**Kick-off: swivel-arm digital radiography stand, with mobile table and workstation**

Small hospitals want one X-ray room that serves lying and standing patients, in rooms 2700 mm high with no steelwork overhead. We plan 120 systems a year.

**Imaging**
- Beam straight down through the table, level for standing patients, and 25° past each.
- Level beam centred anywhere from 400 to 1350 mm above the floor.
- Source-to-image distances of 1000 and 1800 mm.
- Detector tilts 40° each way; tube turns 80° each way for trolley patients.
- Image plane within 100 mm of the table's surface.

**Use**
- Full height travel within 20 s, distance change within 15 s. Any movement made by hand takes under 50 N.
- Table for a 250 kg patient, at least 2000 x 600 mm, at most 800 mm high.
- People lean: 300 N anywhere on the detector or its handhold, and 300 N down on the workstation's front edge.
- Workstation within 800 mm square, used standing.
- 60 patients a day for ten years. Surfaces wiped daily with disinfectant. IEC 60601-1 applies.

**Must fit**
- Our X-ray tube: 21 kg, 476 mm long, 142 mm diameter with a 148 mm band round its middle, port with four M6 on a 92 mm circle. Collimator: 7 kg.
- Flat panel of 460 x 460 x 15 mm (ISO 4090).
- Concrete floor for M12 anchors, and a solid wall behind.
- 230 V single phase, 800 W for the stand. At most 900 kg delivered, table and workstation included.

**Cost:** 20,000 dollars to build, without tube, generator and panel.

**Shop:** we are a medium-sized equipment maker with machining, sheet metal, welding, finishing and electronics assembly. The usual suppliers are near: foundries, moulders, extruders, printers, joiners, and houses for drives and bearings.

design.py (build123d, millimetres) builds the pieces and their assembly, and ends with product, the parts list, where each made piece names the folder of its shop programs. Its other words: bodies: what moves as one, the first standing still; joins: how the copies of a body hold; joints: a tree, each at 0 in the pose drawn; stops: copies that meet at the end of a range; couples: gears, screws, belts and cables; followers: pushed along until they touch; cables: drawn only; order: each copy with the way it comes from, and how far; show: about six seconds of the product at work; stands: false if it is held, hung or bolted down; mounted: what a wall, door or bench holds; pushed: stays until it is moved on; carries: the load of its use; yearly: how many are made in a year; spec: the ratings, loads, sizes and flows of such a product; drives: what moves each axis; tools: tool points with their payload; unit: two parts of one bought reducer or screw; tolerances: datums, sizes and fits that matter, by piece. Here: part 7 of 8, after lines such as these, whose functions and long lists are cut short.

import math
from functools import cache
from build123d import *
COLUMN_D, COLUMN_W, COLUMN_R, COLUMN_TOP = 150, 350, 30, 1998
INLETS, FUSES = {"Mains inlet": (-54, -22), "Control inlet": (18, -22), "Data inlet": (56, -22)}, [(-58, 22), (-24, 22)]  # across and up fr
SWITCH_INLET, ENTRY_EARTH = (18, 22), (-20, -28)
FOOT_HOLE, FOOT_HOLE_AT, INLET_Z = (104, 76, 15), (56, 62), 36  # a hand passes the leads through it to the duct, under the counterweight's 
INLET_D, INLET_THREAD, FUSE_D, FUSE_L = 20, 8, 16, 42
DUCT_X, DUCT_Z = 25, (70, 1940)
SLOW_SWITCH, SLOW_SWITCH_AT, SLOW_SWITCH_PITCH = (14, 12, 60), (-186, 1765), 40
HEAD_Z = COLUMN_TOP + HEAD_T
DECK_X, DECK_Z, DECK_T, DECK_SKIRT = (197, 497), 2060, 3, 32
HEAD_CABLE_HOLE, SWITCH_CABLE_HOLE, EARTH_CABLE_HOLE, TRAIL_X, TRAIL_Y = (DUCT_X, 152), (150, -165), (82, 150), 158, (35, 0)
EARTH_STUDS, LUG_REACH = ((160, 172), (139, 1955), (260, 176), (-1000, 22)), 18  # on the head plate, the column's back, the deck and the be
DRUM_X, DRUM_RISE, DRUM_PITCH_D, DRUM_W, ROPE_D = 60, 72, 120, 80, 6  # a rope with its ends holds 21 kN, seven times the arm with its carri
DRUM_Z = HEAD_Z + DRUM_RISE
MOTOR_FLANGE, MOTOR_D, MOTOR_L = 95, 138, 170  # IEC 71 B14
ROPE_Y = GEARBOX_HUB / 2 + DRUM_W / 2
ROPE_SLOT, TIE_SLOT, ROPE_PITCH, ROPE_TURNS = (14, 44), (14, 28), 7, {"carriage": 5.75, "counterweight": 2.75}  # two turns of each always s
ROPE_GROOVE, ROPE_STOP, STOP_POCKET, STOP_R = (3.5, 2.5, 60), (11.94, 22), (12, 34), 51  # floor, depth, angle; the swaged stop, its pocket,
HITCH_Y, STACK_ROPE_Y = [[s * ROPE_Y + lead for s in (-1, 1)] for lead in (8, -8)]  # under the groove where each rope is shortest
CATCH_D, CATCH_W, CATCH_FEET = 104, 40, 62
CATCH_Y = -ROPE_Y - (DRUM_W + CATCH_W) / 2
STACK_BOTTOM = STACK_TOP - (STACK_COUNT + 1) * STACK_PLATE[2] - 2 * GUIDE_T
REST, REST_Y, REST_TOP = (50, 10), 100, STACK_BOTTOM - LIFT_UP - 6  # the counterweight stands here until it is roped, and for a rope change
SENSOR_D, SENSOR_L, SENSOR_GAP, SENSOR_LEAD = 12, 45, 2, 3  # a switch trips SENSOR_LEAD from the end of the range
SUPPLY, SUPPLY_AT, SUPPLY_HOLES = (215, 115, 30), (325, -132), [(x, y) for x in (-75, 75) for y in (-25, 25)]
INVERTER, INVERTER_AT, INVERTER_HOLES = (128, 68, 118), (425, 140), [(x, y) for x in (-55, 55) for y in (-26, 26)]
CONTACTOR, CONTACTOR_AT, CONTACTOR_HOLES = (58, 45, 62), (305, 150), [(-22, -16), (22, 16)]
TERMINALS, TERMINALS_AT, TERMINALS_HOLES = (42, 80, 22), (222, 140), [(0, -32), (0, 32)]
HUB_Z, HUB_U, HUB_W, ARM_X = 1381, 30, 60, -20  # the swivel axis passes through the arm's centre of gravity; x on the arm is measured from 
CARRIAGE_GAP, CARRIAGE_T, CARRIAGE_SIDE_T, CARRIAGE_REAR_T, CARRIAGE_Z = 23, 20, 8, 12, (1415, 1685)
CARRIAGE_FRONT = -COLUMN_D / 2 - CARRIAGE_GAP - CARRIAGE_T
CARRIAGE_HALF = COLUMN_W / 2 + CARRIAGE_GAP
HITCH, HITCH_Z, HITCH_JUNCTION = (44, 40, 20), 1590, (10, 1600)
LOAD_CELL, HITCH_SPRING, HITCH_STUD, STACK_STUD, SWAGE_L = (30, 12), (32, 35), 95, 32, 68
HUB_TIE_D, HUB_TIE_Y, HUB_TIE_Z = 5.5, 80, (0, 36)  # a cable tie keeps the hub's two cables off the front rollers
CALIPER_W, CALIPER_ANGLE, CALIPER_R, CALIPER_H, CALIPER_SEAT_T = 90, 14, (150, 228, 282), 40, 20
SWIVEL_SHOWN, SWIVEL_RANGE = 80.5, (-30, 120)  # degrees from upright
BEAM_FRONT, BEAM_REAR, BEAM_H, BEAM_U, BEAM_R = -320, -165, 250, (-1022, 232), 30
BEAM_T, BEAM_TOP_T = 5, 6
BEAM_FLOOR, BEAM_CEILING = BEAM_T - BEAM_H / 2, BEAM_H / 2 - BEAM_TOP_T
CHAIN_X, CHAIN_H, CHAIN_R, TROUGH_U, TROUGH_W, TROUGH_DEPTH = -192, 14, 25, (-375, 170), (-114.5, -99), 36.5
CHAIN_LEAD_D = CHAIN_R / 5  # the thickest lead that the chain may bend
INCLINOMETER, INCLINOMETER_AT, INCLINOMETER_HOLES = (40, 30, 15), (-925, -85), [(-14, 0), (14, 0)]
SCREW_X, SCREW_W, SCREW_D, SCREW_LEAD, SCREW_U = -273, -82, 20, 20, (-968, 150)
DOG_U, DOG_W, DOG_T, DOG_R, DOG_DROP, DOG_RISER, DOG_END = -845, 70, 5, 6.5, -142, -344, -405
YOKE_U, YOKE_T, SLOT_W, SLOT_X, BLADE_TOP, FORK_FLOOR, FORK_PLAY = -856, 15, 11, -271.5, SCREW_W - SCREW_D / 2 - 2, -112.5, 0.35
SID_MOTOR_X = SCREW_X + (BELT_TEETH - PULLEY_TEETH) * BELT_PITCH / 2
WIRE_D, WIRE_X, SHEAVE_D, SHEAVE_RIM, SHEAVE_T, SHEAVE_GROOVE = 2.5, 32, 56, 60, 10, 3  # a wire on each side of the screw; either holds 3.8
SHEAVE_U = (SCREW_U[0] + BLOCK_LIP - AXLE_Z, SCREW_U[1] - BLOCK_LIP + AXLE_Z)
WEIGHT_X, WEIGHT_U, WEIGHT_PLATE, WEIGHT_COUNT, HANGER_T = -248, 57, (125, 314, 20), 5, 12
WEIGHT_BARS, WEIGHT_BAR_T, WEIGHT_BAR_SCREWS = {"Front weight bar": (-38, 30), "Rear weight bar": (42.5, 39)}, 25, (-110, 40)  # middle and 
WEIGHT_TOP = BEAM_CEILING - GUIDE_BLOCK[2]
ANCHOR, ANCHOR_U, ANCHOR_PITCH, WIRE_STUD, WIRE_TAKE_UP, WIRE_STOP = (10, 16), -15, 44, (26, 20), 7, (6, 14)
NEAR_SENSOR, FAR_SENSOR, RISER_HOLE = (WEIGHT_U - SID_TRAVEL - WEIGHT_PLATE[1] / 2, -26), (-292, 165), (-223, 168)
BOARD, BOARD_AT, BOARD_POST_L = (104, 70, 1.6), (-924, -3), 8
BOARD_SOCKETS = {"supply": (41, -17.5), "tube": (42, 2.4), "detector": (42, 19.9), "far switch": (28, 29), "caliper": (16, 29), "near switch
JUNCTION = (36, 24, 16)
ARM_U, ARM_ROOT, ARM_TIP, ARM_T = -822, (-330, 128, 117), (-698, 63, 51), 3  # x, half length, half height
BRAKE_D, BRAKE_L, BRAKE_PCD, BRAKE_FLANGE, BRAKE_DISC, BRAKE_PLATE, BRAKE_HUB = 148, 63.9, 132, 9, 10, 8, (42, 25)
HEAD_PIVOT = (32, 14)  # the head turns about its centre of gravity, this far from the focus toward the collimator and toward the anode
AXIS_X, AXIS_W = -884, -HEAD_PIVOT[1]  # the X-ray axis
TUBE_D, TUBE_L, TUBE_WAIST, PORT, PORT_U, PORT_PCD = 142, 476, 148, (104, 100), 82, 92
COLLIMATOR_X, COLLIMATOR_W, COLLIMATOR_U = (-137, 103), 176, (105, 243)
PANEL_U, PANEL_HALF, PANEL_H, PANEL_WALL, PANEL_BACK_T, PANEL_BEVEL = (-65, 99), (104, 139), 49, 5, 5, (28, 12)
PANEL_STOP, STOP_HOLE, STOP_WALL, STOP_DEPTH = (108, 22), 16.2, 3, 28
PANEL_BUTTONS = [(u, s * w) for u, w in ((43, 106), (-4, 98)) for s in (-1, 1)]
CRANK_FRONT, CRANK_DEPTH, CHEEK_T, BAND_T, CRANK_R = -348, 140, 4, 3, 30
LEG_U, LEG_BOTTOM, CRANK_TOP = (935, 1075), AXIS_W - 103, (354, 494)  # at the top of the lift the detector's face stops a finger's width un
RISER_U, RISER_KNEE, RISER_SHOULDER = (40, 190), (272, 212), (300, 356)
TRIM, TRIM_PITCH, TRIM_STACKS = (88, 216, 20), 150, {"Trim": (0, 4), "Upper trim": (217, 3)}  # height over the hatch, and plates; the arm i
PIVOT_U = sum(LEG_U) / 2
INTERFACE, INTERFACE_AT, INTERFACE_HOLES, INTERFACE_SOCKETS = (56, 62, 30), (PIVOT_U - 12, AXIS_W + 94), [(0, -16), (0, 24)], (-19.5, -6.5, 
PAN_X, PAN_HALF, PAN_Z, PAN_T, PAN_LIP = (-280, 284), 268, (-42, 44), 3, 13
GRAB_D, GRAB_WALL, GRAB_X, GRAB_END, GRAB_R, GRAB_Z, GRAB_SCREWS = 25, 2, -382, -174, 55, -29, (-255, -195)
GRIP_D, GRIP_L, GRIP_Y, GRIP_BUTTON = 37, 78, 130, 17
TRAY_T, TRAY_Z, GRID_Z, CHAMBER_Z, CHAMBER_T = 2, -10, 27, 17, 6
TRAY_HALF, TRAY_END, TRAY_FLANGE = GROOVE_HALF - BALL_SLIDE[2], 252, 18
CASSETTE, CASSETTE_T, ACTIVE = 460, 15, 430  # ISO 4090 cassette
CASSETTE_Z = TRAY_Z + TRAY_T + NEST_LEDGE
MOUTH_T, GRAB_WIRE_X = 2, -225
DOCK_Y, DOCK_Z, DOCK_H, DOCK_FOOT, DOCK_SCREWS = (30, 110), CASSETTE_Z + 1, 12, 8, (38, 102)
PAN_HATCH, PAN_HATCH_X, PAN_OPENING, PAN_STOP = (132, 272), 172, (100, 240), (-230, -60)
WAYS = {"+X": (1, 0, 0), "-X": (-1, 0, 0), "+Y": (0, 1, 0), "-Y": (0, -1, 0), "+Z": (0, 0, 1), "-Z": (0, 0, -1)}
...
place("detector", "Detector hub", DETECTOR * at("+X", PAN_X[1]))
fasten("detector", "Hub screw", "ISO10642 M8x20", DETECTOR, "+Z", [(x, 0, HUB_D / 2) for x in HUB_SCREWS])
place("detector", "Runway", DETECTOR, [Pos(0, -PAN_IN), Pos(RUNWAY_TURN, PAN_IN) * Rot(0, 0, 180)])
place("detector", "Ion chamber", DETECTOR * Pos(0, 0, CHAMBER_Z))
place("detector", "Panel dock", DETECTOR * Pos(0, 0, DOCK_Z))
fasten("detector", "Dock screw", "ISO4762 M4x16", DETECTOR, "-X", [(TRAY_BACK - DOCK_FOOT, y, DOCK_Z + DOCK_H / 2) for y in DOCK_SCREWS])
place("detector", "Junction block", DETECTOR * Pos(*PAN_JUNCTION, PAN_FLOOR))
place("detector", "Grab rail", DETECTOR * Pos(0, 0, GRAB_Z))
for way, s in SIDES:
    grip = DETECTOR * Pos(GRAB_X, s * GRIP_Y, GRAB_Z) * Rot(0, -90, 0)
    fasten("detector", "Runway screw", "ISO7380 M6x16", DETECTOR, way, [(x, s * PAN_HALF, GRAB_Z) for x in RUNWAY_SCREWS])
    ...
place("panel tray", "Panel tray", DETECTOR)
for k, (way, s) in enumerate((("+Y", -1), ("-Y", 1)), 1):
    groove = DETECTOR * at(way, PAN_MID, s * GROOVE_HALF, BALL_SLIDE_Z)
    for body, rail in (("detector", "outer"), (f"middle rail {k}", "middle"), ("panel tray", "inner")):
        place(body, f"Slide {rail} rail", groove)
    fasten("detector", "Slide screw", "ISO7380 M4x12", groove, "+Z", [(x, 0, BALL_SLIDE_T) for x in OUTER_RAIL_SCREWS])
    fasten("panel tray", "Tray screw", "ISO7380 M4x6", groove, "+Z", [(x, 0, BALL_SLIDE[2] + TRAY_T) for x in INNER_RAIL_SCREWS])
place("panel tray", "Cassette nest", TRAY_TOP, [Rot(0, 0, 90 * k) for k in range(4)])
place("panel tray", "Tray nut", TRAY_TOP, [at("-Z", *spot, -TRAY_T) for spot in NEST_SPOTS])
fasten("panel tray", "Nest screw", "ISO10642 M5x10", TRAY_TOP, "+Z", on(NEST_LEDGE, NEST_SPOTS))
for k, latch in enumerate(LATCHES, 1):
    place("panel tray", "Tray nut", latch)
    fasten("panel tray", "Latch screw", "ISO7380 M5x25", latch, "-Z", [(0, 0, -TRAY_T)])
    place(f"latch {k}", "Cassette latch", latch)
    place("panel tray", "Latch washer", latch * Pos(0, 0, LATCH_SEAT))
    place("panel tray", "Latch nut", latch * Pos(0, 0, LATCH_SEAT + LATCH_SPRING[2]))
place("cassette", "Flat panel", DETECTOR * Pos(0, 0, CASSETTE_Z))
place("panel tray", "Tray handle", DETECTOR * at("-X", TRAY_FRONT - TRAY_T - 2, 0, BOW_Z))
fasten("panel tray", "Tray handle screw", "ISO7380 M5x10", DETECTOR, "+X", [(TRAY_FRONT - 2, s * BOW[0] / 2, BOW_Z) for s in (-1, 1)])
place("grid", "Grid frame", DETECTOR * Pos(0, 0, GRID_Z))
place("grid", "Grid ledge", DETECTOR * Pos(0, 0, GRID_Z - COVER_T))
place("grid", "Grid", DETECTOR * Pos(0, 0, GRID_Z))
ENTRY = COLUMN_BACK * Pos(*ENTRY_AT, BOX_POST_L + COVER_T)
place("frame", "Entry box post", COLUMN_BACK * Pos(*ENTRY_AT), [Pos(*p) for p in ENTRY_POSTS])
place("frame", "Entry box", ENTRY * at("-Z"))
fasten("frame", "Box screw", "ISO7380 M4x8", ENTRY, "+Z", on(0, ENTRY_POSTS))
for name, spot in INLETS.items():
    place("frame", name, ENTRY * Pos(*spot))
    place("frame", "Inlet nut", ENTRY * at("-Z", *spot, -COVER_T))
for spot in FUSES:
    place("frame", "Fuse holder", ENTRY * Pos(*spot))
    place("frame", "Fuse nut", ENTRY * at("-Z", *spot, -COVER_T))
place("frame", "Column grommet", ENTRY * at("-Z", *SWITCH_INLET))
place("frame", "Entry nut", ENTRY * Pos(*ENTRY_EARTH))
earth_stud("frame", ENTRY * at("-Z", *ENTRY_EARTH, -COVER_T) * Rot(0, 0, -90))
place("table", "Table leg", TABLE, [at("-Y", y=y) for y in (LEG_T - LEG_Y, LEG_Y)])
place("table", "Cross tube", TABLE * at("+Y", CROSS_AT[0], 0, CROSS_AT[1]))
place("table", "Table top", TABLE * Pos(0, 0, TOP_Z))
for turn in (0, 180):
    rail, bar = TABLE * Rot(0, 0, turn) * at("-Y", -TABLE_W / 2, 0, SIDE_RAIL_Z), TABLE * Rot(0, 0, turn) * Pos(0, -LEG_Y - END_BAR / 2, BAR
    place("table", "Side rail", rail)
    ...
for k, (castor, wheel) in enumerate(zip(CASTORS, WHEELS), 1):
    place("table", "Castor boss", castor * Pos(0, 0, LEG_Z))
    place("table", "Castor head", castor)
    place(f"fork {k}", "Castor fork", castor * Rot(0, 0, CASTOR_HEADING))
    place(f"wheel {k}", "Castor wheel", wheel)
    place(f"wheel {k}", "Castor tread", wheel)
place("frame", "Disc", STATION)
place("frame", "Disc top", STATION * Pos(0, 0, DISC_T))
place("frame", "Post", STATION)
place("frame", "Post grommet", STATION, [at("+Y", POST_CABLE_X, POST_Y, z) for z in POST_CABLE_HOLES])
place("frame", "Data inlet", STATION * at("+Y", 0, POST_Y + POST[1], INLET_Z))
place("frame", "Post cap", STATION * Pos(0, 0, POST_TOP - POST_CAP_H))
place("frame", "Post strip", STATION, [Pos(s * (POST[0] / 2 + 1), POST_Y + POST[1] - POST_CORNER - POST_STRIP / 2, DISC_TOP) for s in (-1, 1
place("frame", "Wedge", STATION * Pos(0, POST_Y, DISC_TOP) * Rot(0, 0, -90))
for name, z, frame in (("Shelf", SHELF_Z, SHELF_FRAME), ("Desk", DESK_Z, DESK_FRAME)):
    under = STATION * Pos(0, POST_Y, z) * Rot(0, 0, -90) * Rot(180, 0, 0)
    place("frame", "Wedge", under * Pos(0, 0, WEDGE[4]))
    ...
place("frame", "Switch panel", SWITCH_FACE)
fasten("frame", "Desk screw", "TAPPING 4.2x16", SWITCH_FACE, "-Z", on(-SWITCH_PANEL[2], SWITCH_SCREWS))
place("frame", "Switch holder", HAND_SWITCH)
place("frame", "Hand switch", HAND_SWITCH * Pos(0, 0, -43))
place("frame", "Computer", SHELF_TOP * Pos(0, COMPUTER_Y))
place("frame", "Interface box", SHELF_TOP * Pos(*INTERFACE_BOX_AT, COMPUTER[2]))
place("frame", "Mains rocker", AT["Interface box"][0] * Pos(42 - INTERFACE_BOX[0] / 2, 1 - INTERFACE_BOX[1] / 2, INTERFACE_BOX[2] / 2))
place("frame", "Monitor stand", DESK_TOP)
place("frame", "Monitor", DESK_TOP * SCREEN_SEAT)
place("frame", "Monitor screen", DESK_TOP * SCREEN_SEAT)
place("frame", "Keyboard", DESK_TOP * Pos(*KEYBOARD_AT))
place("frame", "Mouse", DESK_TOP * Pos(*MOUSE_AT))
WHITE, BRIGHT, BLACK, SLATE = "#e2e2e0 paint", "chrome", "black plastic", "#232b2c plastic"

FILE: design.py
def every(*names):
    """All copies of these pieces; a name with its number stands for that copy."""
    return [copy for name in names for copy in ([f"{name}-{k + 1}" for k in range(len(AT[name]))] if name in AT else [name])]


def some(name, *numbers):
    return [f"{name}-{k}" for k in numbers]


def joined(how, to, *names):
    return [[copy, every(to)[0], how] for copy in every(*names)]


def paired(how, first, second):
    return [[a, b, how] for a, b in zip(every(first), every(second))]


def point(frame, *p):
    return [round(v, 4) for v in (frame * Pos(*p or (0, 0, 0))).position]


def heading(frame, way):
    return [round(v, 6) for v in (frame * Pos(*WAYS.get(way, way))).position - frame.position]


def joint(name, kind, on_body, moves, frame, way="+Z", **more):
    return {"name": name, "type": kind, "on": on_body, "moves": moves, "at": point(frame), "axis": heading(frame, way), **more}


def put(what, way=None, travel=40, frame=WORLD, **more):
    """One step: these pieces come from that side of the frame."""
    return {"put": every(*[what] if isinstance(what, str) else what), **({"from": heading(frame, way), "travel": travel} if way else {}), **more}


def each(name, way, travel=40, frame=WORLD):
    return [put(copy, way, travel, frame) for copy in every(name)]


def seated(what, travel=40, way="+Z"):
    """Steps in which these pieces come along their own axes, as screws do."""
    steps = {}
    for copy in every(*[what] if isinstance(what, str) else what):
        name, number = copy.rsplit("-", 1)
        steps.setdefault(tuple(round(v, 5) + 0 for v in heading(AT[name][int(number) - 1], way)), []).append(copy)
    return [{"put": copies, "from": list(side), "travel": travel} for side, copies in steps.items()]


def moved(what, frame, *moves):
    """A step with several straight moves, from the piece's place outward."""
    return put(what, path=[heading(frame, move) for move in moves])


def group(name, *steps):
    return {"group": name, "steps": list(steps)}


def rings(name, number):
    return [f"{name} inner ring-{number}", f"{name} outer ring-{number}"]


def bar_dowels(*bars):
    return some("Bar dowel", *[2 * bar + k for bar in bars for k in (-1, 0)])


def roller_steps(bars):
    """The four rollers of one rail."""
    numbers = [2 * bar + k for bar in bars for k in (-1, 0)]
    frame, pair = ROLLERS[numbers[0] - 1], (bars[0], bars[1])
    return [put(some("Roller washer", *numbers), "+Z", 20, frame), *[put(rings("Roller", n), "+Z", 20, frame) for n in numbers],
            put(some("Plain sleeve", *pair) + some("Eccentric sleeve", *pair), "+Z", 30, frame), put(some("Plain sleeve screw", *pair) + some("Eccentric sleeve screw", *pair), "+Z", 40, frame)]


def side_steps(k):
    """One side of the carriage, with its rollers, goes onto its rail and its dowels."""
    bars = (2 * k + 3, 2 * k + 4)
    return [group(f"carriage side {k + 1}", put(f"Carriage side-{k + 1}"), put(some("Roller bar", *bars), SIDES[1 - k][0]), *seated(bar_dowels(*bars), 25), *seated(some("Side bar screw", *range(6 * k + 1, 6 * k + 7))), *roller_steps(bars)),
            put(f"@carriage side {k + 1}", SIDES[k][0], 60)]


def pivot_steps(k, shaft, frame):
    return [put(f"Pivot cartridge-{k}"), put(rings("Pivot bearing", 2 * k - 1), "-Z", 30, frame), put(rings("Pivot bearing", 2 * k), "+Z", 30, frame),
            put(shaft, "+Z", 150, frame), put(f"Pivot circlip-{k}", "-Z", 60, frame), put(f"Stop pin-{k}", "+X", 30, frame), put([f"Index plunger-{k + 1}", f"Index ball-{k + 1}"], "+X", 35, frame)]


def sheave_steps(k):
    frame = SHEAVES[k - 1]
    return [put(f"Sheave axle-{k}", "+Z", 20, frame), group(f"sheave {k}", put(f"Sheave-{k}"), put(rings("Sheave bearing", k), "+Z", 20, frame)), put(f"@sheave {k}", "+Z", 20, frame), put(f"Sheave circlip-{k}", "+Z", 20, frame)]


def switch_steps(k):
    return [*seated(f"Limit switch-{k}", 50, "-Z"), *seated(f"Limit switch nut-{k}", 30)]


def stop_button_steps(k):
    return [*seated(f"Emergency stop-{k}", 35), *seated(f"Emergency stop nut-{k}", 30)]


def runway_steps(k):
    rails = [f"Slide {rail} rail-{k}" for rail in ("outer", "middle", "inner")]
    return [group(f"runway {k}", put(f"Runway-{k}"), *seated(rails, 20), *seated(some("Slide screw", 3 * k - 2, 3 * k - 1, 3 * k))), put(f"@runway {k}", "+X")]


BEAM_LENGTH = BEAM_U[1] - BEAM_U[0]
COLUMN_ORDER = [
    put("Base plate"), put("Stack rest", "+Z"), group("column", put("Column"), put("Column duct", "+Z", COLUMN_TOP)), put("@column", "+Z", 80), put(["Foot", "Side gusset", "Rear gusset"], "+Z", 110), put("Buffer shelf", "+X"), put("Switch tab", "+X"),
    *seated("Buffer"), *switch_steps(1), *switch_steps(2), *seated("Lock bolt", 50), put("Entry box post", "+X"),
    group("entry box", put("Entry box"), put(["Entry nut", "Column grommet"], "+X", 15), *seated(["Mains inlet", "Control inlet", "Data inlet-1", "Fuse holder"], 50), *seated(["Inlet nut", "Fuse nut", "Earth lug-5"], 60),
          *seated("Earth screw-5", 65)),
    put("@entry box", "+X", 70), *seated(some("Box screw", 5, 6)),
    *seated("Lift rail", 30, "+X"), *seated("Rail screw"), put("Switch plate", "+X"), *seated("Switch plate screw"), put("Slow switch", "-Y"), *seated("Slow switch screw"),
    group("counterweight", put("Stack lid"), put("Stack rod", "-Z", 60), put("Stack guide-1", "-Z", 600), *each("Stack plate", "-Z", 600), put("Stack guide-2", "-Z"), *seated("Stack washer"), *seated("Stack nut"),
          put(some("Rope nut", 1, 2), "+Z"), put("Stack stud", "+Z")),
    put("@counterweight", "+Z", COLUMN_TOP - STACK_BOTTOM + 40), put("Rope hatch", "+X"), *seated("Rope hatch screw"),
]
BEAM_ORDER = [
    put("Beam rear"), put(["Trunking", "Chain trough"], "-X"), put("Beam floor", "-X", 160), put("Beam top", "+Z", 20, ARM), put("Beam front", "-X"), put("Lid lug", "-Y", 20, ARM), put(["Hub ring", "Caliper seat"], "+X"), put("Hub strut", "+X"),
    put("Edge strip", "-Z", 10, ARM), put("Beam grommet", "+Z", 15, ARM),
    *[moved(f"Gland nut-{k}", ARM, (-32, 0, 0), (0, 0, 60), (130, 0, 0)) for k in (1, 2)], *[put([f"Gland-{k}", f"Gland seal-{k}"], "-Z", 30, ARM) for k in (1, 2)],
    put("Weight rail", "-Y", BEAM_LENGTH, ARM), *seated("Weight rail screw"),
    group("spindle", put(["Ball screw", "Ball nut"]), group("yoke", put("Yoke"), put("Yoke lug", "+Y", 20, ARM)), put("@yoke", "+Y", BEAM_LENGTH, ARM), *seated("Ball nut screw"), *seated("Wire stop", 20),
          put("Bearing block-2", "+Y", 60, ARM), put(rings("Spindle bearing", 3), "+Y", 30, ARM), put("Spindle circlip", "+Y", 30, ARM), *sheave_steps(3), *sheave_steps(4)),
    moved("@spindle", ARM, (0, 0, 7), (0, -BEAM_LENGTH, 0)), *seated(some("Block screw", 3, 4)),
    group("balance weight", put("Weight hanger"), put(["Weight runner", *WEIGHT_BARS], "+Z", 20, ARM), *seated(["Hanger screw", "Weight bar screw"]), *each("Weight plate", "-Z", 20, ARM), put("Weight foot", "-Z", 20, ARM),
          put("Wire anchor", "-Z", 20, ARM), *seated("Weight screw", 140), *seated(some("Wire nut", 1, 3, 5, 7), 10), *seated("Wire stud", 35), *[moved(f"Wire nut-{k}", AT["Wire nut"][k - 1], (0, 0, 10), (0, -40 if k in (4, 8) else 40, 0)) for k in (2, 4, 6, 8)]),
    put("@balance weight", "-Y", BEAM_LENGTH + 20, ARM),
    group("near block", put("Bearing block-1"), *sheave_steps(1), *sheave_steps(2)), moved("@near block", ARM, (0, -36, 0), (0, 0, 5), (0, -100, 0)), *seated(some("Block screw", 1, 2)),
    *[put(rings("Spindle bearing", k), "-Y", 60, ARM) for k in (1, 2)], put("Bearing cap", "-Y", 50, ARM), *seated("Bearing cap screw"), put("Spindle nut", "-Y", 50, ARM),
    put("Spindle pulley", "-Y", 30, ARM), *seated("Pulley screw-1", 15), put("Inclinometer", "-Y", 130, ARM), *seated("Inclinometer screw"), *switch_steps(3), *switch_steps(4), put("Hand cover", "+X"), *seated("Hand cover screw"),
    group("SID motor", put("Motor bracket"), put(["SID motor", "SID motor shaft"], "+Y", 80, ARM), *seated("SID motor screw"), put("Motor pulley", "-Y", 30, ARM), *seated("Pulley screw-2", 15)),
    put("@SID motor", "+X", 60), *seated("Motor bracket screw"), put("Belt", in_place="wound"), put("Board post", "+X"), put("Motion board", "+X"), *seated("Board screw"), put("Motor box post", "+X"),
    *seated("Earth lug-4", 15), *seated("Earth screw-4", 15),
    put("Beam lid", "-Y", 20, ARM), *seated("Lid screw"),
    put("Track", "-X"), *seated("Track screw"), put("Stop block-2", "-X"), *seated(some("Stop block screw", 3, 4)),
    put(["Slewing inner ring", "Slewing outer ring"], "+X"), *seated("Outer ring screw"), put("Hub spacer", "+X"), put(["Index plunger-1", "Index ball-1"], "+X"),
    group("brake sector", put("Brake sector"), *seated("Sector lug", 20)),
    group("carriage front", put("Carriage front"), *seated("Carriage dowel", 20), put("Sector post", "-X"), put("@brake sector", "-X"), *seated("Sector screw", 60), *seated("Swivel buffer", 12)),
    put("@carriage front", "+X", 60), *seated("Inner ring screw", 60), put(["Caliper", "Caliper pad"], "+X", 80, CALIPER), *seated("Caliper screw"),
    group("front rollers", put(some("Roller bar", 1, 2)), *seated(bar_dowels(1, 2), 20), *roller_steps((1, 2))), put("@front rollers", "+X"), *seated("Front bar screw", 45),
]
CARRIAGE_ORDER = [
    *side_steps(0), group("carriage rear", put("Carriage rear"), put(["Hitch", "Hitch junction"], "+X"), *seated("Carriage rear dowel", 20)), moved("@carriage rear", WORLD, (0, 12, 0), (60, 0, 0)),
    *side_steps(1), *seated(["Carriage screw", "Carriage rear screw"]),
    put("Hitch stud", "+Z", 110), *[put(part, "-Z", 80) for part in ("Load cell", "Hitch spring", "Hitch washer", some("Rope nut", 3, 5), some("Rope nut", 4, 6))],
]
HEAD_ORDER = [
    group("head", put("Head plate"), put("Cleat", "-Z"), put("Wall tie", "-Z"), put("Tie cheek", "-Z", 70), put("Wall plate", "+X"), put("Wall spacer", "+X"), put("Head rib", "+Z", 80), put("Tie grommet", "-Z")),
    put("@head", "+Z", 200), *seated("Cleat screw"), *seated(some("Earth lug", 1, 2), 15), *seated(some("Earth screw", 1, 2), 15),
    group("deck", put("Deck"), *seated("Clinch nut", 10), *seated("Earth lug-3", 15), *seated("Earth screw-3", 15), put(["Power supply", "Inverter", "Contactor", "Terminal strip"], "+Z"), *seated("Unit screw")), put("@deck", "+Z", 60), *seated("Deck screw"),
    put(["Gearbox case", "Worm wheel", "Lift motor", "Lift rotor", "Lift brake", "Lift encoder"], "+Z", 200), *seated("Gearbox screw"),
    group("lift shaft", put("Lift shaft"), put(["Gearbox key", "Drum key"], "+X", 10)), put("@lift shaft", "-Y", 200),
    *[step for k, (way, _) in enumerate(SIDES, 1) for step in (group(f"drum {k}", put(f"Rope drum-{k}"), put(some("Rope stop", 2 * k - 1, 2 * k), "-Z", 20)), put(f"@drum {k}", way, 130))],
    put(["Catch case", "Catch wheel"], "-Y", 70), *seated("Catch screw", 90), *seated("Drum circlip", 20), put("Rope guard", "+Z", 150), *seated("Guard screw"),
    group("front cover", put("Front cover"), put("Front cover top", "+Z")), put("@front cover", "+Z", 240), *seated("Front cover screw"), put("Rear cover", "+Z", 240), *seated("Rear cover screw"),
]
DRAWER_ORDER = [
    put("Panel tray"), *seated(["Tray nut", "Strike-1"], 10), put("Tray handle", "-X"), *seated("Tray handle screw"), *seated("Cassette nest", 25), *seated(["Nest screw", "Latch screw"]),
    group("runways", put("Mouth plate"), *[step for k in (1, 2) for step in runway_steps(k)], *seated("Mouth screw")), put("@runways", "+X", 600), *seated("Tray screw", 15),
    *[put(part, "+Z", 30, DETECTOR) for part in ("Flat panel", "Cassette latch", "Latch washer", "Latch nut")], put("Ion chamber", "+X", 600),
]
DETECTOR_ORDER = [
    group("bracket", put("Front cheek"), put("Pivot backing", "+X"), put(["Outer band", "Foot band", "Inner band"], "+X"), put("Rear cheek", "+X"), put("Bracket flange", "-Z", 20, ARM), put("Pivot box", "-X")),
    put("@bracket", "+Z", 60, ARM), *seated("Flange screw", 25),
    *[moved(copy, ARM, (0, 0, -TRIM_STACKS["Upper trim"][0]), (0, -160, 0)) for copy in some("Trim weight", 5, 6, 7)], *seated("Upper trim screw", 90),
    *[moved(copy, ARM, (0, -25, 0), (0, 0, -TRIM_STACKS["Upper trim"][0]), (0, -80, 0)) for copy in some("Trim nut", 4, 3)],
    *[put(copy, "-Y", 160, ARM) for copy in some("Trim weight", 1, 2, 3, 4)], *seated("Trim screw", 110), put(some("Trim nut", 1, 2), "-Y", 80, ARM), put("Hatch", "-Y", 20, ARM), *seated("Hatch screw"),
    group("detector pivot", *pivot_steps(2, "Detector shaft", DETECTOR_PIVOT)), put("@detector pivot", "-X", 120), *seated("Detector pivot screw", 170), put("Clamp plate", "-X", 180), *seated("Clamp plate screw"),
    put("Thrust bearing", "+Z", 10, ARM), put("Tilt lever", "+Z", 80, ARM), put("Detector interface", "+X"), *seated("Interface screw"), put("Rear box post", "+X"),
    put("Rear box", "+X", 90), *seated(some("Box screw", 3, 4)),
    group("detector", put("Detector pan"), *seated("Pan nut", 10), put("Root wall", "+X"), put("Neck plate-1", "+X"), put("Detector hub", "+Z", 70, DETECTOR), put("Neck rim", "+Z", 70, DETECTOR),
          put("Neck web", "+Z", 20, DETECTOR), put("Root bush", "-X", 25), put(["Panel dock", "Junction block-3", "Catch magnet-1"], "+Z", 90, DETECTOR), put("Catch magnet-2", "-X", 15), *seated("Dock screw", 60), *stop_button_steps(2),
          group("drawer", *DRAWER_ORDER), put("@drawer", "-X", 600), *seated("Runway screw"),
          group("grab rail", put("Grab rail"), put("Grab rail plug", "+X", 15)), put("@grab rail", "-X", 130),
          *[moved(f"Grab rail bush-{k}", DETECTOR, (0, -160 * s, 0), (PAN_HATCH_X - GRAB_WIRE_X, 0, 0), (0, 0, -40)) for k, (_, s) in enumerate(SIDES, 1)],
          *seated("Grab rail sleeve", 30), *seated("Grab rail screw", 50), put("Grip front", "-X"), put("Grip back", "+X", 20), *seated("Grip screw"), put("Grip button", "-X"),
          group("face", put("Detector face"), put("Face core", "-Z", 20, DETECTOR), put("Face skin", "-Z", 20, DETECTOR)), put("@face", "+Z", 30, DETECTOR), *seated("Pan hatch"), *seated("Pan hatch screw")),
    put("@detector", "-X", 120), *seated("Hub screw"), moved("Neck cover", DETECTOR, (4, 0, 0), (0, 0, 30)), *seated("Neck screw"),
    group("grid", put("Grid frame"), put(["Grid ledge", "Strike-2"], "-Z", 10, DETECTOR), put("Grid", "+Z", 10, DETECTOR)), put("@grid", "-X", 700),
]
TUBE_ORDER = [
    group("tube arm", put("Arm bottom"), put(["Arm frame", "Bulkhead", "Dog pad"], "+Z", 30, ARM), put("Arm side-1", "-Y", 30, ARM), put("Arm side-2", "+Y", 30, ARM), put("Arm top", "+Z", 30, ARM),
          *[step for k in (1, 2) for step in (*seated(f"Cable clip-{k}", 30), *seated(f"Clip screw-{k}"), put(f"Clip nut-{k}", path=[heading(AT["Clip nut"][0], (0, 0, 60)), heading(ARM, (220, 0, 0))]))],
          group("tube pivot", *pivot_steps(1, "Tube shaft", TUBE_PIVOT), put("Brake key", "+X", 20, TUBE_PIVOT)), put("@tube pivot", "-X", 200), *seated("Tube pivot screw", 240),
          put(["Brake body", "Brake rotor"], "+X", 240), *seated("Brake screw", 240),
          group("slide", put("Slide plate"), put("Runner", "+X"), *seated("Runner screw"), put("Junction block-1", "-X")), put("@slide", "+X"), *seated("Arm screw")),
    put("@tube arm", "-Y", 340, ARM), put("Stop block-1", "-X"), *seated(some("Stop block screw", 1, 2)), put("Dog", "-Z", 50, ARM), *seated("Dog dowel", 25), *seated("Dog screw"), *seated("Dog pin", 120),
    put("Motor box", "+X", 70), *seated(some("Box screw", 1, 2)), *seated("Arm hatch", 20), *seated("Arm hatch screw"),
    group("cradle", put("Cradle"), put("Saddle", "-X"), *seated("Saddle screw")), put("@cradle", "-X"), *seated("Cradle screw"), put("Panel back", "-X"), *seated("Panel back screw"), put(["Junction block-2", "Panel grommet"], "-X"),
    group("control panel", put("Panel shell"), *seated("Loop handle"), *seated("Handle screw", 25), *stop_button_steps(1), put(["Panel button", "Angle dial"], "-X"), put("Panel button nut", "+X", 50), *seated("Hole plug")),
    put("@control panel", "-X"), *seated("Panel front screw", 55), *seated("Panel rear screw", 25),
    put(["Tube housing", "Tube window", "Tube insert", "Tube anode", "Tube cathode", "Tube stator"], "-Y", 200, ARM), put("Clamp cap", "-Y", 100, ARM), *seated("Clamp screw"), put("Coupling ring", "+Y", 40, ARM), *seated("Port screw"),
    put("Stop ball", "+Y", 10, ARM),
    put(["Collimator", "Collimator window", "Collimator blade", "Collimator mirror", "Collimator lamp", "Collimator knob"], "+Y", 50, ARM), *seated("Keeper screw", 35), *seated("Keeper nut", 15),
    put(["Click plunger", "Click ball"], "+X", 25),
]
TABLE_ORDER = [
    put("Cross tube"), put("Table leg-1", "-Y"), put("Table leg-2", "+Y"), put("Castor boss", "-Z", 50),
    *[put([f"Castor {part}-{k}" for part in ("head", "fork", "wheel", "tread")], "-Z") for k in (1, 2, 3, 4)],
    put("Table top", "+Z"), put("Side rail-1", "-X", 70), put("Side rail-2", "+X", 70),
    *[step for k, (way, _) in enumerate(SIDES, 1) for step in (group(f"table end {k}", put(f"End bar-{k}"), put(some("End cap", k, k + 2), way)), put(f"@table end {k}", way))],
    *seated("End bar screw", 50), *seated("End cap screw"),
]
STATION_ORDER = [
    put("Disc"), put("Disc top", "+Z"), put("Post", "+Z"), put("Wedge", "-Y", 40, STATION), put("Desk rib", "-Y", 40, STATION), put(["Shelf frame", "Desk frame"], "+Z"), *seated("Data inlet-2"),
    put("Post cap", "+Z"), *seated("Post grommet", 15, "-Z"), put("Post strip-1", "-X", 10, STATION), put("Post strip-2", "+X", 10, STATION),
    put(["Shelf", "Desk"], "+Z"), put("Switch panel", "-Z", 20), *each("Desk screw", "-Z", 60), put("Computer", "-Y", 400, STATION), put(["Interface box", "Mains rocker"], "-X", 350, STATION),
    put(["Switch holder", "Hand switch"], "-Y", 150, STATION), put(["Keyboard", "Mouse"], "+Z"), put(["Monitor stand", "Monitor", "Monitor screen"], "+Z", 120),
]

DRUM_TURN = 360 / (math.pi * DRUM_PITCH_D)  # degrees a millimetre
SWIVEL = [SWIVEL_RANGE[0] - SWIVEL_SHOWN, SWIVEL_RANGE[1] - SWIVEL_SHOWN]
TABLE_OUT, SID_SHOWN = 1100, PIVOT_U - CASSETTE_Z - CASSETTE_T - ARM_U + HEAD_PIVOT[0]


def cable(d, finish, *legs):
    """Each leg is a body, a frame and corners in it; the corners are rounded."""
    corners = [(body, Vector(*point(frame, *p))) for body, frame, *spots in legs for p in spots]
    ways = [(b[1] - a[1]).normalized() for a, b in zip(corners, corners[1:])]
    lengths = [(b[1] - a[1]).length for a, b in zip(corners, corners[1:])]
    through = [(*corners[0], ways[0])]
    for k in range(1, len(ways)):
        (body, p), last = corners[k], len(ways) - 1
        reach = min(3.2 * d * math.tan(math.radians(ways[k - 1].get_angle(ways[k])) / 2), lengths[k - 1] * (0.9 if k == 1 else 0.48), lengths[k] * (0.9 if k == last else 0.48))
        through += [(body, p - ways[k - 1] * reach, ways[k - 1]), (body, p + ways[k] * reach, ways[k])] if reach > 0.5 else [(body, p, ways[k])]
    through.append((*corners[-1], ways[-1]))
    return {"d": d, "finish": finish, "through": [[body, [round(v, 2) for v in p], [round(v, 4) for v in way]] for body, p, way in through]}


def taut(d, *spots):
    """A wire rope through these places, each with its body, frame and heading."""
    return {"d": d, "finish": "steel", "through": [[body, point(frame, *p), heading(frame, way)] for body, frame, p, way in spots]}


def rope(y, side, body, stud):
    """From its stop in the drum, round the groove, to its stud."""
    r, start = DRUM_PITCH_D / 2, y - side * DRUM_ANCHOR
    chord = [("drums", GEARBOX, (-side * x, start, -STOP_R), (-side, 0, 0)) for x in (ROPE_STOP[1] / 2, 22)]
    wound = [("frame", GEARBOX * Rot(0, side * 45 * k, 0), (0, start + side * ROPE_PITCH * k / 8, -r - 0.2), (-side, 0, 0)) for k in range(1, round(8 * ROPE_TURNS[body]) + 1)]
    return taut(ROPE_D, *chord, *wound, (body, stud, (0, 0, SWAGE_L), "-Z"))


def wire(side, k):
    """From a stop at the yoke, round a sheave, to a stud under the weight."""
    s, r = 2 * k - 1, SHEAVE_D / 2
    frame, u = ARM * Pos(SCREW_X + side * WIRE_X, 0, SCREW_W), SHEAVE_U[k]
    stud = WEIGHT_U + ANCHOR_U + s * ((ANCHOR_PITCH + ANCHOR[0]) / 2 + WIRE_TAKE_UP + WIRE_STUD[1])
    return taut(WIRE_D, ("tube slide", frame, (0, YOKE_U + s * (YOKE_T / 2 + WIRE_STOP[1]), -r), (0, s, 0)), ("beam", frame, (0, u, -r), (0, s, 0)), ("beam", frame, (0, u + s * r, 0), "+Z"),
                ("beam", frame, (0, u, r), (0, -s, 0)), ("balance weight", frame, (0, stud, r), (0, -s, 0)))


ROPES = [*[rope(s * ROPE_Y, side, body, AT[stud][k]) for k, s in enumerate((-1, 1)) for side, body, stud in ((1, "carriage", "Hitch stud"), (-1, "counterweight", "Stack stud"))],
         *[wire(side, k) for side in (-1, 1) for k in (0, 1)]]
LEAD, WHITE_LEAD, DATA_LEAD, EARTH = "grey rubber", "white rubber", "blue rubber", "green-yellow plastic"


def terminal(spot, size, y, above=0):
    """Over a screw terminal of a unit on the deck."""
    return (spot[0] + size[0] / 2 - 7, spot[1] + y, DECK_Z + size[2] - 7.5 + above)


def to_strip(y, height):
    return terminal(TERMINALS_AT, TERMINALS, y, height), terminal(TERMINALS_AT, TERMINALS, y)


def to_upper_deck(y, height):
    return [(TERMINALS_AT[0] - 4, TERMINALS_AT[1] + y, DECK_Z + TERMINALS[2] + 2.5 + above) for above in (height, 0)]


def up_the_duct(x, y, top):
    """From the entry box through the column's foot, its duct and the head plate."""
    wall, x, window_y = COLUMN_D / 2, DUCT_X + x, HEAD_CABLE_HOLE[1]
    return (wall + 12, y, INLET_Z), (x + 22, y, INLET_Z), (x + 22, REST_Y + 12, INLET_Z), (x, DUCT_Y, INLET_Z), (x, DUCT_Y, DUCT_Z[1] + 5), (x, window_y, COLUMN_TOP - 34), (x, window_y, top)


def from_inlet(name):
    return [point(ENTRY, *INLETS[name], -depth) for depth in (INLET_THREAD, 28)]


def into_the_hub(y, z, low):
    """A trailing cable's way round the carriage, past the front rollers and through the swivel bearing."""
    side, front = CARRIAGE_HALF + 14, CARRIAGE_FRONT + CARRIAGE_T + 6.5
    return (146, 150, z), (110, side, z), (front, side, z), (front, HUB_TIE_Y, z), (front, 58, low), (front, y, low), (CARRIAGE_FRONT - 25, y - 4, HUB_Z + 0.7 * (low - HUB_Z))


def to_board(socket):
    u, w = (a + b for a, b in zip(BOARD_AT, BOARD_SOCKETS[socket]))
    return (BEAM_REAR + 48, u, w), (BEAM_REAR + BOARD_POST_L + BOARD[2] + 9, u, w)


def from_board(socket, w, u=-860):
    """From the motion board through the beam's rear wall, into the trunking."""
    return *to_board(socket)[::-1], (BEAM_REAR + 48, u - 4, w), (WALL_RUN, u, w), (WALL_RUN, u + 70, w)


def supply_core(du, dw):
    """From the end of the trailing cable's sheath to one contact of its plug."""
    (x, u, w), (top, plug_u, plug_w) = SHEATH_END, to_board("supply")[1]
    return cable(2.4, LEAD, ("beam", ARM, *[(a, u + du / 2, w + dw / 2) for a in (x, x + 10)], *[(a, plug_u + du, plug_w + dw) for a in (x + 10, top)]))


def tube_arm_lead(k):
    """Tied along the floor, through the energy chain, and tied to yoke and dog so that it stays in the middle of the slot. It lies k beside the middle of its way."""
    x, top = CHAIN_X + k, CHAIN_W + 2 * CHAIN_R
    return cable(CHAIN_LEAD_D, LEAD, ("beam", ARM, *[(a, u, w + k) for a, u, w in to_board("tube")[::-1]], (BEAM_REAR + 48, -846 + k, -23 + k), (WALL_RUN + 2, -836 + k, -23 + k), (WALL_RUN + 2, -800 + k, FLOOR_RUN + 8 + k),
                                      (x, -740, FLOOR_RUN), (x, -450, FLOOR_RUN), (x, -400, CHAIN_W), (x, LOOP_U + CHAIN_R, CHAIN_W), (x, LOOP_U + CHAIN_R, top)),
                 ("tube slide", ARM, (x, YOKE_U - 30, top), (x - 12, YOKE_U - 30, -89), (-222 + k, YOKE_U + 24 + k, -91), (-250, YOKE_U + 46 + k, -99), (SLOT_X, DOG_U + 46 + k, -106), (SLOT_X, DOG_U + 43 + k, UNDER_RUN),
                  (-336.5, DOG_U + k, UNDER_RUN), (-336.5, DOG_U + k, ARM_CABLE_W), (-405, DOG_U + k, ARM_CABLE_W + k)), ("tube slide", AT["Junction block"][0], (-6, -k, 48), (-6, -k, JUNCTION[2])))


def from_interface(k, w):
    x, u = CRANK_FRONT + CRANK_DEPTH + INTERFACE[2] / 2, INTERFACE_AT[0] + INTERFACE_SOCKETS[k]
    return (x, u, INTERFACE_AT[1] - INTERFACE[1] / 2 + 7), (x, u, AXIS_W + w)


def up_the_bracket(du, k, w):
    """From the end of the trunking, along the rear cheek and past the trim weights, to the detector interface."""
    x, start, u, top = RISER_HOLE[0], RISER_HOLE[1] + du, INTERFACE_AT[0] + INTERFACE_SOCKETS[k], sum(CRANK_TOP) / 2 - du
    return (x, start, 102), (x, start, RISER_KNEE[1] + 35 - du), (x, sum(RISER_SHOULDER) / 2, top), (x, u, top), (x, u, AXIS_W + w), *from_interface(k, w)[::-1]


def to_the_pan(k, y):
    """From the detector interface through the detector's shaft."""
    return ("beam", ARM, *from_interface(k, y), *[(CRANK_FRONT + x, PIVOT_U, AXIS_W + y) for x in (60, -10)])


def grip_lead(s):
    y, z, x, bend_in = s * GRAB_Y, GRAB_Z, GRAB_WIRE_X, 0.59 * GRAB_R
    return cable(3.5, LEAD, ("detector", DETECTOR, (PAN_JUNCTION[0] - JUNCTION[0] / 2, PAN_JUNCTION[1] + 5 * s, z), (200, PAN_JUNCTION[1] + 5 * s, z), (150, s * 200, z), (x, s * 200, z), (x, y, z), (x - 18, y, z + 6.5),
                             (x - 44, y, z + 6.5), (GRAB_X + bend_in, y, z), (GRAB_X, y - s * bend_in, z), (GRAB_X + 5, s * (GRIP_Y + GRIP_BUTTON), z), (GRAB_X + 3.5 - GRIP_D / 2, s * (GRIP_Y + GRIP_BUTTON), z)))


def grip_link(grip, side):
    """From a grip's one button past its screw to the other."""
    half = [(side, GRIP_BUTTON, GRIP_D / 2 - 3.5), (side, GRIP_BUTTON, 2), (6 * side, 7, 0)]
    return cable(1.2, LEAD, ("detector", grip, *half, *[(x, -y, z) for x, y, z in half[::-1]]))


WALL_RUN, FLOOR_RUN, UNDER_RUN, PASS_Z = BEAM_REAR - BEAM_T - 6, BEAM_FLOOR + 3.7, DOG_DROP + DOG_T / 2 + 3, CARRIAGE_Z[0] - 8
SHEATH_END, SUPPLY_CONTACTS = (BEAM_REAR + 30, -860, -4), [(5.5 * (row - 0.5), 4.2 * (k - 1.5)) for row in range(2) for k in range(4)]  # the trailing cable is stripped in the motor box
BAY_X = TRAY_END + 7  # the detector's leads lie between the tray and the root wall
LOOP_U, TRAIL_LOOP_Z = -335, 780  # the loops are long enough for their axis's whole travel
CHAIN = [("beam", ARM * Pos(CHAIN_X, u, CHAIN_W + w), (0, 0, 0), way) for u, w, way in ((TROUGH_U[0] + 5, 0, "+Y"), (LOOP_U, 0, "+Y"), (LOOP_U + CHAIN_R, CHAIN_R, "+Z"), (LOOP_U, 2 * CHAIN_R, "-Y"))]
# Supplies. The generator, its high-voltage and stator cables, and the room's cables between it, the column and the workstation are the installer's, and are left out.
# 230 V, 4 A: mains inlet > two fuses beside it in the entry box > terminal strip > power supply, and > contactor > inverter (2.5 A) > lift motor (1.9 A) and its brake; the lift encoder returns to the inverter.
# 24 V, 14.6 A: power supply > terminal strip > trailing cable (five 1.3 mm2 cores, 8 A at most on each) > motion board. Its bridge drives the SID motor (4 A, 8 A peak), and it reads that motor's encoder.
#   It feeds, each through a fuse, the SID brake (0.4 A), the swivel caliper (1.7 A), the tube brake (1.7 A), the collimator lamp (4.2 A) and the detector interface (1.3 A).
# Image and exposure: flat panel > dock > detector interface, and ion chamber > detector interface; from there one shielded data cable (Ethernet, exposure sync and the chamber's signal)
#   runs past the board to the data inlet, for the generator and the computer.
# Control: CAN joins the control inlet, the inverter, the motion board and the inclinometer. The board reads the panel's and the grips' buttons, the tube's thermostat and the SID's two switches,
#   and commands the lift while a button is held. The lift's three switches and the two load cells pass the terminal strip to the inverter's inputs.
# Guarding: from the swivel angle, the SID and the lift encoder the board stops the lift above floor and table, and lift and tube under the ceiling. The inverter stops it and backs it off when the ropes' pull falls or rises by 100 N,
#   as on a patient or under the table, and stops it when the pull differs between the ropes, as when one breaks. Each rope bears the arm alone, and the safety catch holds the drums if the gearbox fails.
# Earth: mains inlet > stud in the entry box, and > earth bar of the terminal strip > studs on head plate, column and deck, and by the trailing cable's own core on the beam. The tube housing is earthed by its high-voltage cables' screens.
# Stop circuit: the emergency stops on the control panel and the detector and the safety catch's switch (normally closed) lie in series with the contactor's coil.
#   The contactor cuts the inverter and the 24 V of bridge and brakes, so that all brakes close.
LEADS = [
    cable(9, LEAD, ("frame", WORLD, *from_inlet("Mains inlet"), *up_the_duct(-12, 26, HEAD_Z + 120), *to_strip(32, 53))),

    *[cable(3, LEAD, ("frame", ENTRY, *way)) for k, (y, z) in zip((-7, 7), FUSES) for a, b in [INLETS["Mains inlet"]] for way in (  # each pole to its fuse, and from there into the mains lead's sheath
        ((a + k, b, -INLET_THREAD), (a + k, b, -22), (y, z - 18, -22), (y, z - 7, -22)), ((y, z, -FUSE_L), (y, z, -FUSE_L - 8), (a + 20 + k, b + 14, -FUSE_L - 8), (a + 20, b - 4, -36)))],
    cable(3, EARTH, ("frame", ENTRY * Pos(*INLETS["Mains inlet"]), (0, 7, -INLET_THREAD), (0, 9, -16)), ("frame", AT["Earth lug"][4], (LUG_REACH + 10, 0, 4), (LUG_REACH, 0, 2))),
    cable(8, LEAD, ("frame", WORLD, *from_inlet("Control inlet"), *up_the_duct(5, 62, HEAD_Z + 120), *to_strip(22, 53))),
    cable(4, LEAD, ("frame", WORLD, *[point(AT["Limit switch"][0], 0, 0, -SENSOR_L - k) for k in (0, 15)], *[point(ENTRY, *SWITCH_INLET, z) for z in (27, -24)], *up_the_duct(-4, 44, HEAD_Z + 120), *to_strip(14, 53))),
    cable(7, DATA_LEAD, ("frame", WORLD, *from_inlet("Data inlet"), *up_the_duct(13, 86, HEAD_Z + 50), (172, 152, HEAD_Z + 50), (172, 60, HEAD_Z + 50),
                         *[(TRAIL_X, TRAIL_Y[1] + 3, z) for z in (HEAD_Z + 40, TRAIL_LOOP_Z)], (146, 150, TRAIL_LOOP_Z)),
          ("carriage", WORLD, *into_the_hub(18, PASS_Z - 11, HUB_Z - 26)), ("beam", ARM, (WALL_RUN, HUB_U + 26, HUB_W - 10), (WALL_RUN, HUB_U + 70, HUB_W), (WALL_RUN, 162, 94), *up_the_bracket(-4, 1, 14))),
    cable(4, LEAD, ("frame", WORLD, *[point(AT["Limit switch"][1], 0, 0, -SENSOR_L - k) for k in (0, 18)], *[(TRAIL_X, TRAIL_Y[0] + 6, z) for z in (1902, 2026)], (TRAIL_X, 112, 2026), (165, 112, 2105), *to_strip(-28, 30))),
    cable(4, LEAD, ("frame", AT["Slow switch"][0], *[(0, -SLOW_SWITCH[2] / 2 - k, SLOW_SWITCH[1] / 2) for k in (0, 12)]),  # tied to the column's back, where the carriage passes over it
          ("frame", WORLD, (71, -168, 1824), (71, -168, 1844), (78, -142, 1866), (78, -142, COLUMN_TOP - 12), (*SWITCH_CABLE_HOLE, COLUMN_TOP - 12), (*SWITCH_CABLE_HOLE, 2028), (TRAIL_X + 8, -125, 2028), (TRAIL_X + 8, 120, 2028), (172, 120, 2112), *to_strip(-20, 37))),
    cable(4, LEAD, ("frame", WORLD, (DRUM_X + CATCH_D / 2, CATCH_Y, DRUM_Z), (178, CATCH_Y, DRUM_Z), (178, -110, 2036), (178, 112, 2036), (178, 126, 2100), *to_upper_deck(-11, 18))),
    *[cable(3, LEAD, ("carriage", WORLD, (DRUM_X + DRUM_PITCH_D / 2, y + s * LOAD_CELL[0] / 2, HITCH_Z - 6), (DRUM_X + DRUM_PITCH_D / 2, y + s * 40, HITCH_Z - 6)), ("carriage", AT["Hitch junction"][0], (-12 * s, 0, 30), (-12 * s, 0, JUNCTION[2])))
      for y, s in zip(HITCH_Y, (1, -1))],
    cable(5, LEAD, ("carriage", AT["Hitch junction"][0], (0, 0, JUNCTION[2]), (0, 0, 40)), ("frame", WORLD, (150, -50, TRAIL_LOOP_Z), *[(TRAIL_X, TRAIL_Y[1] - 4, z) for z in (TRAIL_LOOP_Z, 2044)], (184, 60, 2044), (184, 134, 2104), *to_upper_deck(-4, 22))),
    cable(8, LEAD, ("frame", WORLD, *to_upper_deck(11, 120)[::-1], terminal(INVERTER_AT, INVERTER, 11, 34), terminal(INVERTER_AT, INVERTER, 11))),
    *[cable(6, LEAD, ("frame", WORLD, *to_strip(y, 24)[::-1], (275, 86 + 9 * k, 2072), (440 + 9 * k, 78 + 9 * k, 2068), (440 + 9 * k, -40, 2068), (436 + 9 * k, -76, 2122), terminal(SUPPLY_AT, SUPPLY, 12 * k, 40), terminal(SUPPLY_AT, SUPPLY, 12 * k))) for k, y in enumerate((-36, -12))],
    cable(7, LEAD, ("frame", WORLD, *to_strip(6, 80)[::-1], terminal(CONTACTOR_AT, CONTACTOR, -5, 40), terminal(CONTACTOR_AT, CONTACTOR, -5))),
    cable(7, LEAD, ("frame", WORLD, terminal(CONTACTOR_AT, CONTACTOR, 14), terminal(CONTACTOR_AT, CONTACTOR, 14, 86), terminal(INVERTER_AT, INVERTER, 24, 30), terminal(INVERTER_AT, INVERTER, 24))),
    cable(8, LEAD, ("frame", WORLD, terminal(INVERTER_AT, INVERTER, -4), terminal(INVERTER_AT, INVERTER, -4, 36), (340, 100, 2206), (320, 85, 2150), (DRUM_X + MOTOR_FLANGE + 115, 85, 2150))),
    cable(5, LEAD, ("frame", WORLD, terminal(INVERTER_AT, INVERTER, -16), terminal(INVERTER_AT, INVERTER, -16, 26), (335, 70, 2196)), ("frame", LIFT_MOTOR, (70, 0, MOTOR_L + 20), (43.5, 0, MOTOR_L + 20))),
    cable(5, LEAD, ("frame", WORLD, terminal(INVERTER_AT, INVERTER, -26), terminal(INVERTER_AT, INVERTER, -26, 22), (440, 0, 2192)), ("frame", LIFT_MOTOR, (0, 0, MOTOR_L + 120), (0, 0, MOTOR_L + 70))),
    cable(11, LEAD, ("frame", WORLD, *to_strip(-4, 42)[::-1], (180, 136, 2116), (180, 120, 2045), *[(TRAIL_X, TRAIL_Y[0] - 2, z) for z in (2045, TRAIL_LOOP_Z)], (146, 150, TRAIL_LOOP_Z)),
          ("carriage", WORLD, *into_the_hub(18, PASS_Z, PASS_Z)), ("beam", ARM, (-150, HUB_U + 8, HUB_W + 12), (WALL_RUN, HUB_U - 20, HUB_W + 4), (WALL_RUN, -120, 50), (WALL_RUN, -640, 50), (WALL_RUN, -730, SHEATH_END[2]), (WALL_RUN, *SHEATH_END[1:]), SHEATH_END)),
    *[supply_core(*contact) for contact in SUPPLY_CONTACTS],
    *[tube_arm_lead(s * CHAIN_LEAD_D / 2) for s in (-1, 1)],
    {**taut(CHAIN_H, *CHAIN, ("tube slide", ARM, (CHAIN_X, YOKE_U, CHAIN_W + 2 * CHAIN_R), "-Y")), "finish": BLACK},
    cable(3, LEAD, ("beam", ARM, *to_board("stop")[::-1], *to_board("tube"))),  # the stop's two cores leave the tube arm's signal lead at its plug
    cable(4, LEAD, ("beam", ARM, (WALL_RUN, INCLINOMETER_AT[0], INCLINOMETER_AT[1] + INCLINOMETER[1] / 2), (WALL_RUN + 2, INCLINOMETER_AT[0], -50), (WALL_RUN + 2, -866, -28), (BEAM_REAR + 44, -864, -28), *to_board("inclinometer"))),
    cable(4, LEAD, ("tube slide", AT["Junction block"][0], (14, 0, JUNCTION[2]), (14, 0, 60)), ("tube slide", BRAKE, (30, -45, BRAKE_L + 30), (30, -45, BRAKE_L))),
    cable(7, LEAD, ("tube slide", AT["Junction block"][0], (4, 0, JUNCTION[2]), (4, 0, 45)), ("tube slide", SLIDE, (-450, 0, 0), (-500, 0, 0)),
          ("tube", FOCUS, (83, *HEAD_PIVOT), (83, 76, HEAD_PIVOT[1]), (83, PANEL_CABLE[0], -PANEL_CABLE[1])), ("tube", PANEL, (*PANEL_CABLE, 30), (55, -45, 30), (PANEL_JUNCTION[0] - 12, -4, 34), (PANEL_JUNCTION[0] - 12, 0, JUNCTION[2]))),
    *[cable(2, LEAD, ("tube", PANEL, (PANEL_JUNCTION[0] - JUNCTION[0] / 2, math.copysign(4, w), 8), (u + 5, math.copysign(10, w), 8), (u, w, 8), (u, w, PANEL_H - 28))) for u, w in PANEL_BUTTONS],
    cable(4, LEAD, ("tube", PANEL, (PANEL_JUNCTION[0] + 12, -JUNCTION[1] / 2 + 4, JUNCTION[2]), (PANEL_JUNCTION[0] - 4, -8, 36), (62, -50, 22), (PANEL_CABLE[0] + 4, PANEL_CABLE[1] + 4, 22), (PANEL_CABLE[0] + 4, PANEL_CABLE[1] + 4, -40)),
          ("tube", FOCUS, (-40, 86, 82), (70, 78, 78), (120, 70, 40), (170, 95, 45), (170, 95, -65), (120, 92, -60)), ("collimator", FOCUS, (84, 88, -10), (84, COLLIMATOR_U[0], 0))),  # tied at the cradle, with slack for half a turn each way
    *[cable(2, LEAD, ("tube", PANEL, *[(u, PANEL_STOP[0], PANEL_STOP[1] + k) for u in (PANEL_U[1] - STOP_DEPTH, 58)], (58, 40, 10 + k), *[(PANEL_JUNCTION[0], w, 8 + k) for w in (30, JUNCTION[1] / 2)])) for k in (-3, 3)],
    cable(4, LEAD, ("tube", PANEL, (PANEL_JUNCTION[0] + 4, -JUNCTION[1] / 2 + 4, JUNCTION[2]), (PANEL_JUNCTION[0] - 10, -8, 30), (52, -56, 14), *[(PANEL_CABLE[0] - 4, PANEL_CABLE[1] - 4, z) for z in (14, -40)]),
          ("tube", FOCUS, (*polar(TUBE_D / 2, 135), 100))),
    cable(7, LEAD, ("beam", ARM, *from_board("detector", 7, -834), (WALL_RUN, -700, 64), (WALL_RUN, -260, 64), (WALL_RUN, -100, 103), (WALL_RUN, 172, 103), *up_the_bracket(4, 0, 5))),
    cable(6, DATA_LEAD, to_the_pan(2, 2.7), ("detector", DETECTOR, (BAY_X, 2.7, 0), (BAY_X, 36, -22), (BAY_X, 70, -22), (BAY_X, 70, DOCK_Z))),
    cable(5, LEAD, to_the_pan(3, -3.2), ("detector", DETECTOR, (BAY_X, -3.2, 0), (BAY_X, -50, -20), (BAY_X, PAN_JUNCTION[1] + JUNCTION[1] / 2, -30))),
    cable(3, LEAD, ("detector", DETECTOR, *[(BAY_X, PAN_JUNCTION[1], z) for z in (PAN_FLOOR + JUNCTION[2], CHAMBER_Z)])),
    grip_lead(-1), grip_lead(1), *[grip_link(grip, side) for grip in AT["Grip front"] for side in (-1, 1)],
    *[cable(2, LEAD, ("detector", DETECTOR, (PAN_STOP[0] + 7.5, PAN_STOP[1] + k, PAN_Z[0] + STOP_DEPTH - 6), (-160, PAN_STOP[1] + k, -35), (200, k - 78, -35), (PAN_JUNCTION[0] - JUNCTION[0] / 2, PAN_JUNCTION[1] + 9 + k, -35))) for k in (-1.5, 1.5)],
    cable(4, LEAD, ("beam", ARM, *from_board("far switch", 15), (WALL_RUN, -720, 74), (WALL_RUN, -270, 74), (WALL_RUN, -120, 111), (WALL_RUN, 164, 111), *[(RISER_HOLE[0] - 5, RISER_HOLE[1], w) for w in (108, 190)], (*FAR_SENSOR, 190), (*FAR_SENSOR, WEIGHT_TOP + SENSOR_GAP + SENSOR_L))),
    cable(4, LEAD, ("beam", ARM, *from_board("caliper", 23), (WALL_RUN, -740, 98), (WALL_RUN, -340, 98), (BEAM_REAR + 22, -305, 98)), ("beam", CALIPER, (CALIPER_R[1] + 30, 0, 18), (CALIPER_R[1], 0, 18))),
    cable(4, LEAD, ("beam", ARM, point(ARM.inverse() * AT["Limit switch"][2], 0, 0, -SENSOR_L), (BEAM_REAR + 48, *NEAR_SENSOR), *to_board("near switch"))),
    cable(6, LEAD, ("beam", ARM, (SID_MOTOR_X, -862, SCREW_W + 20.5), (SID_MOTOR_X + 6, -864, -48), (BEAM_REAR + 48, -895, -46), *to_board("SID motor"))),
    cable(3, EARTH, ("frame", WORLD, *to_strip(38, 14)[::-1], (190, 160, 2085), (170, 125, 2030)), ("frame", AT["Earth lug"][0], (LUG_REACH + 22, 0, 3), (LUG_REACH, 0, 2))),
    cable(3, EARTH, ("frame", WORLD, *to_strip(35, 18)[::-1], (192, 150, 2098), (110, 145, 2045), (*EARTH_CABLE_HOLE, 2030), (*EARTH_CABLE_HOLE, 1996)), ("frame", AT["Earth lug"][1], (LUG_REACH + 8, 0, 2), (LUG_REACH, 0, 2))),
    cable(3, EARTH, ("frame", WORLD, *to_strip(28, 18)[::-1]), ("frame", AT["Earth lug"][2], (LUG_REACH + 26, 0, 32), (LUG_REACH + 26, 0, 2), (LUG_REACH, 0, 2))),
    cable(3, EARTH, ("beam", ARM, *to_board("supply")[::-1], (BEAM_REAR + 46, -985, -10)), ("beam", AT["Earth lug"][3], (LUG_REACH + 14, 0, 6), (LUG_REACH, 0, 2))),
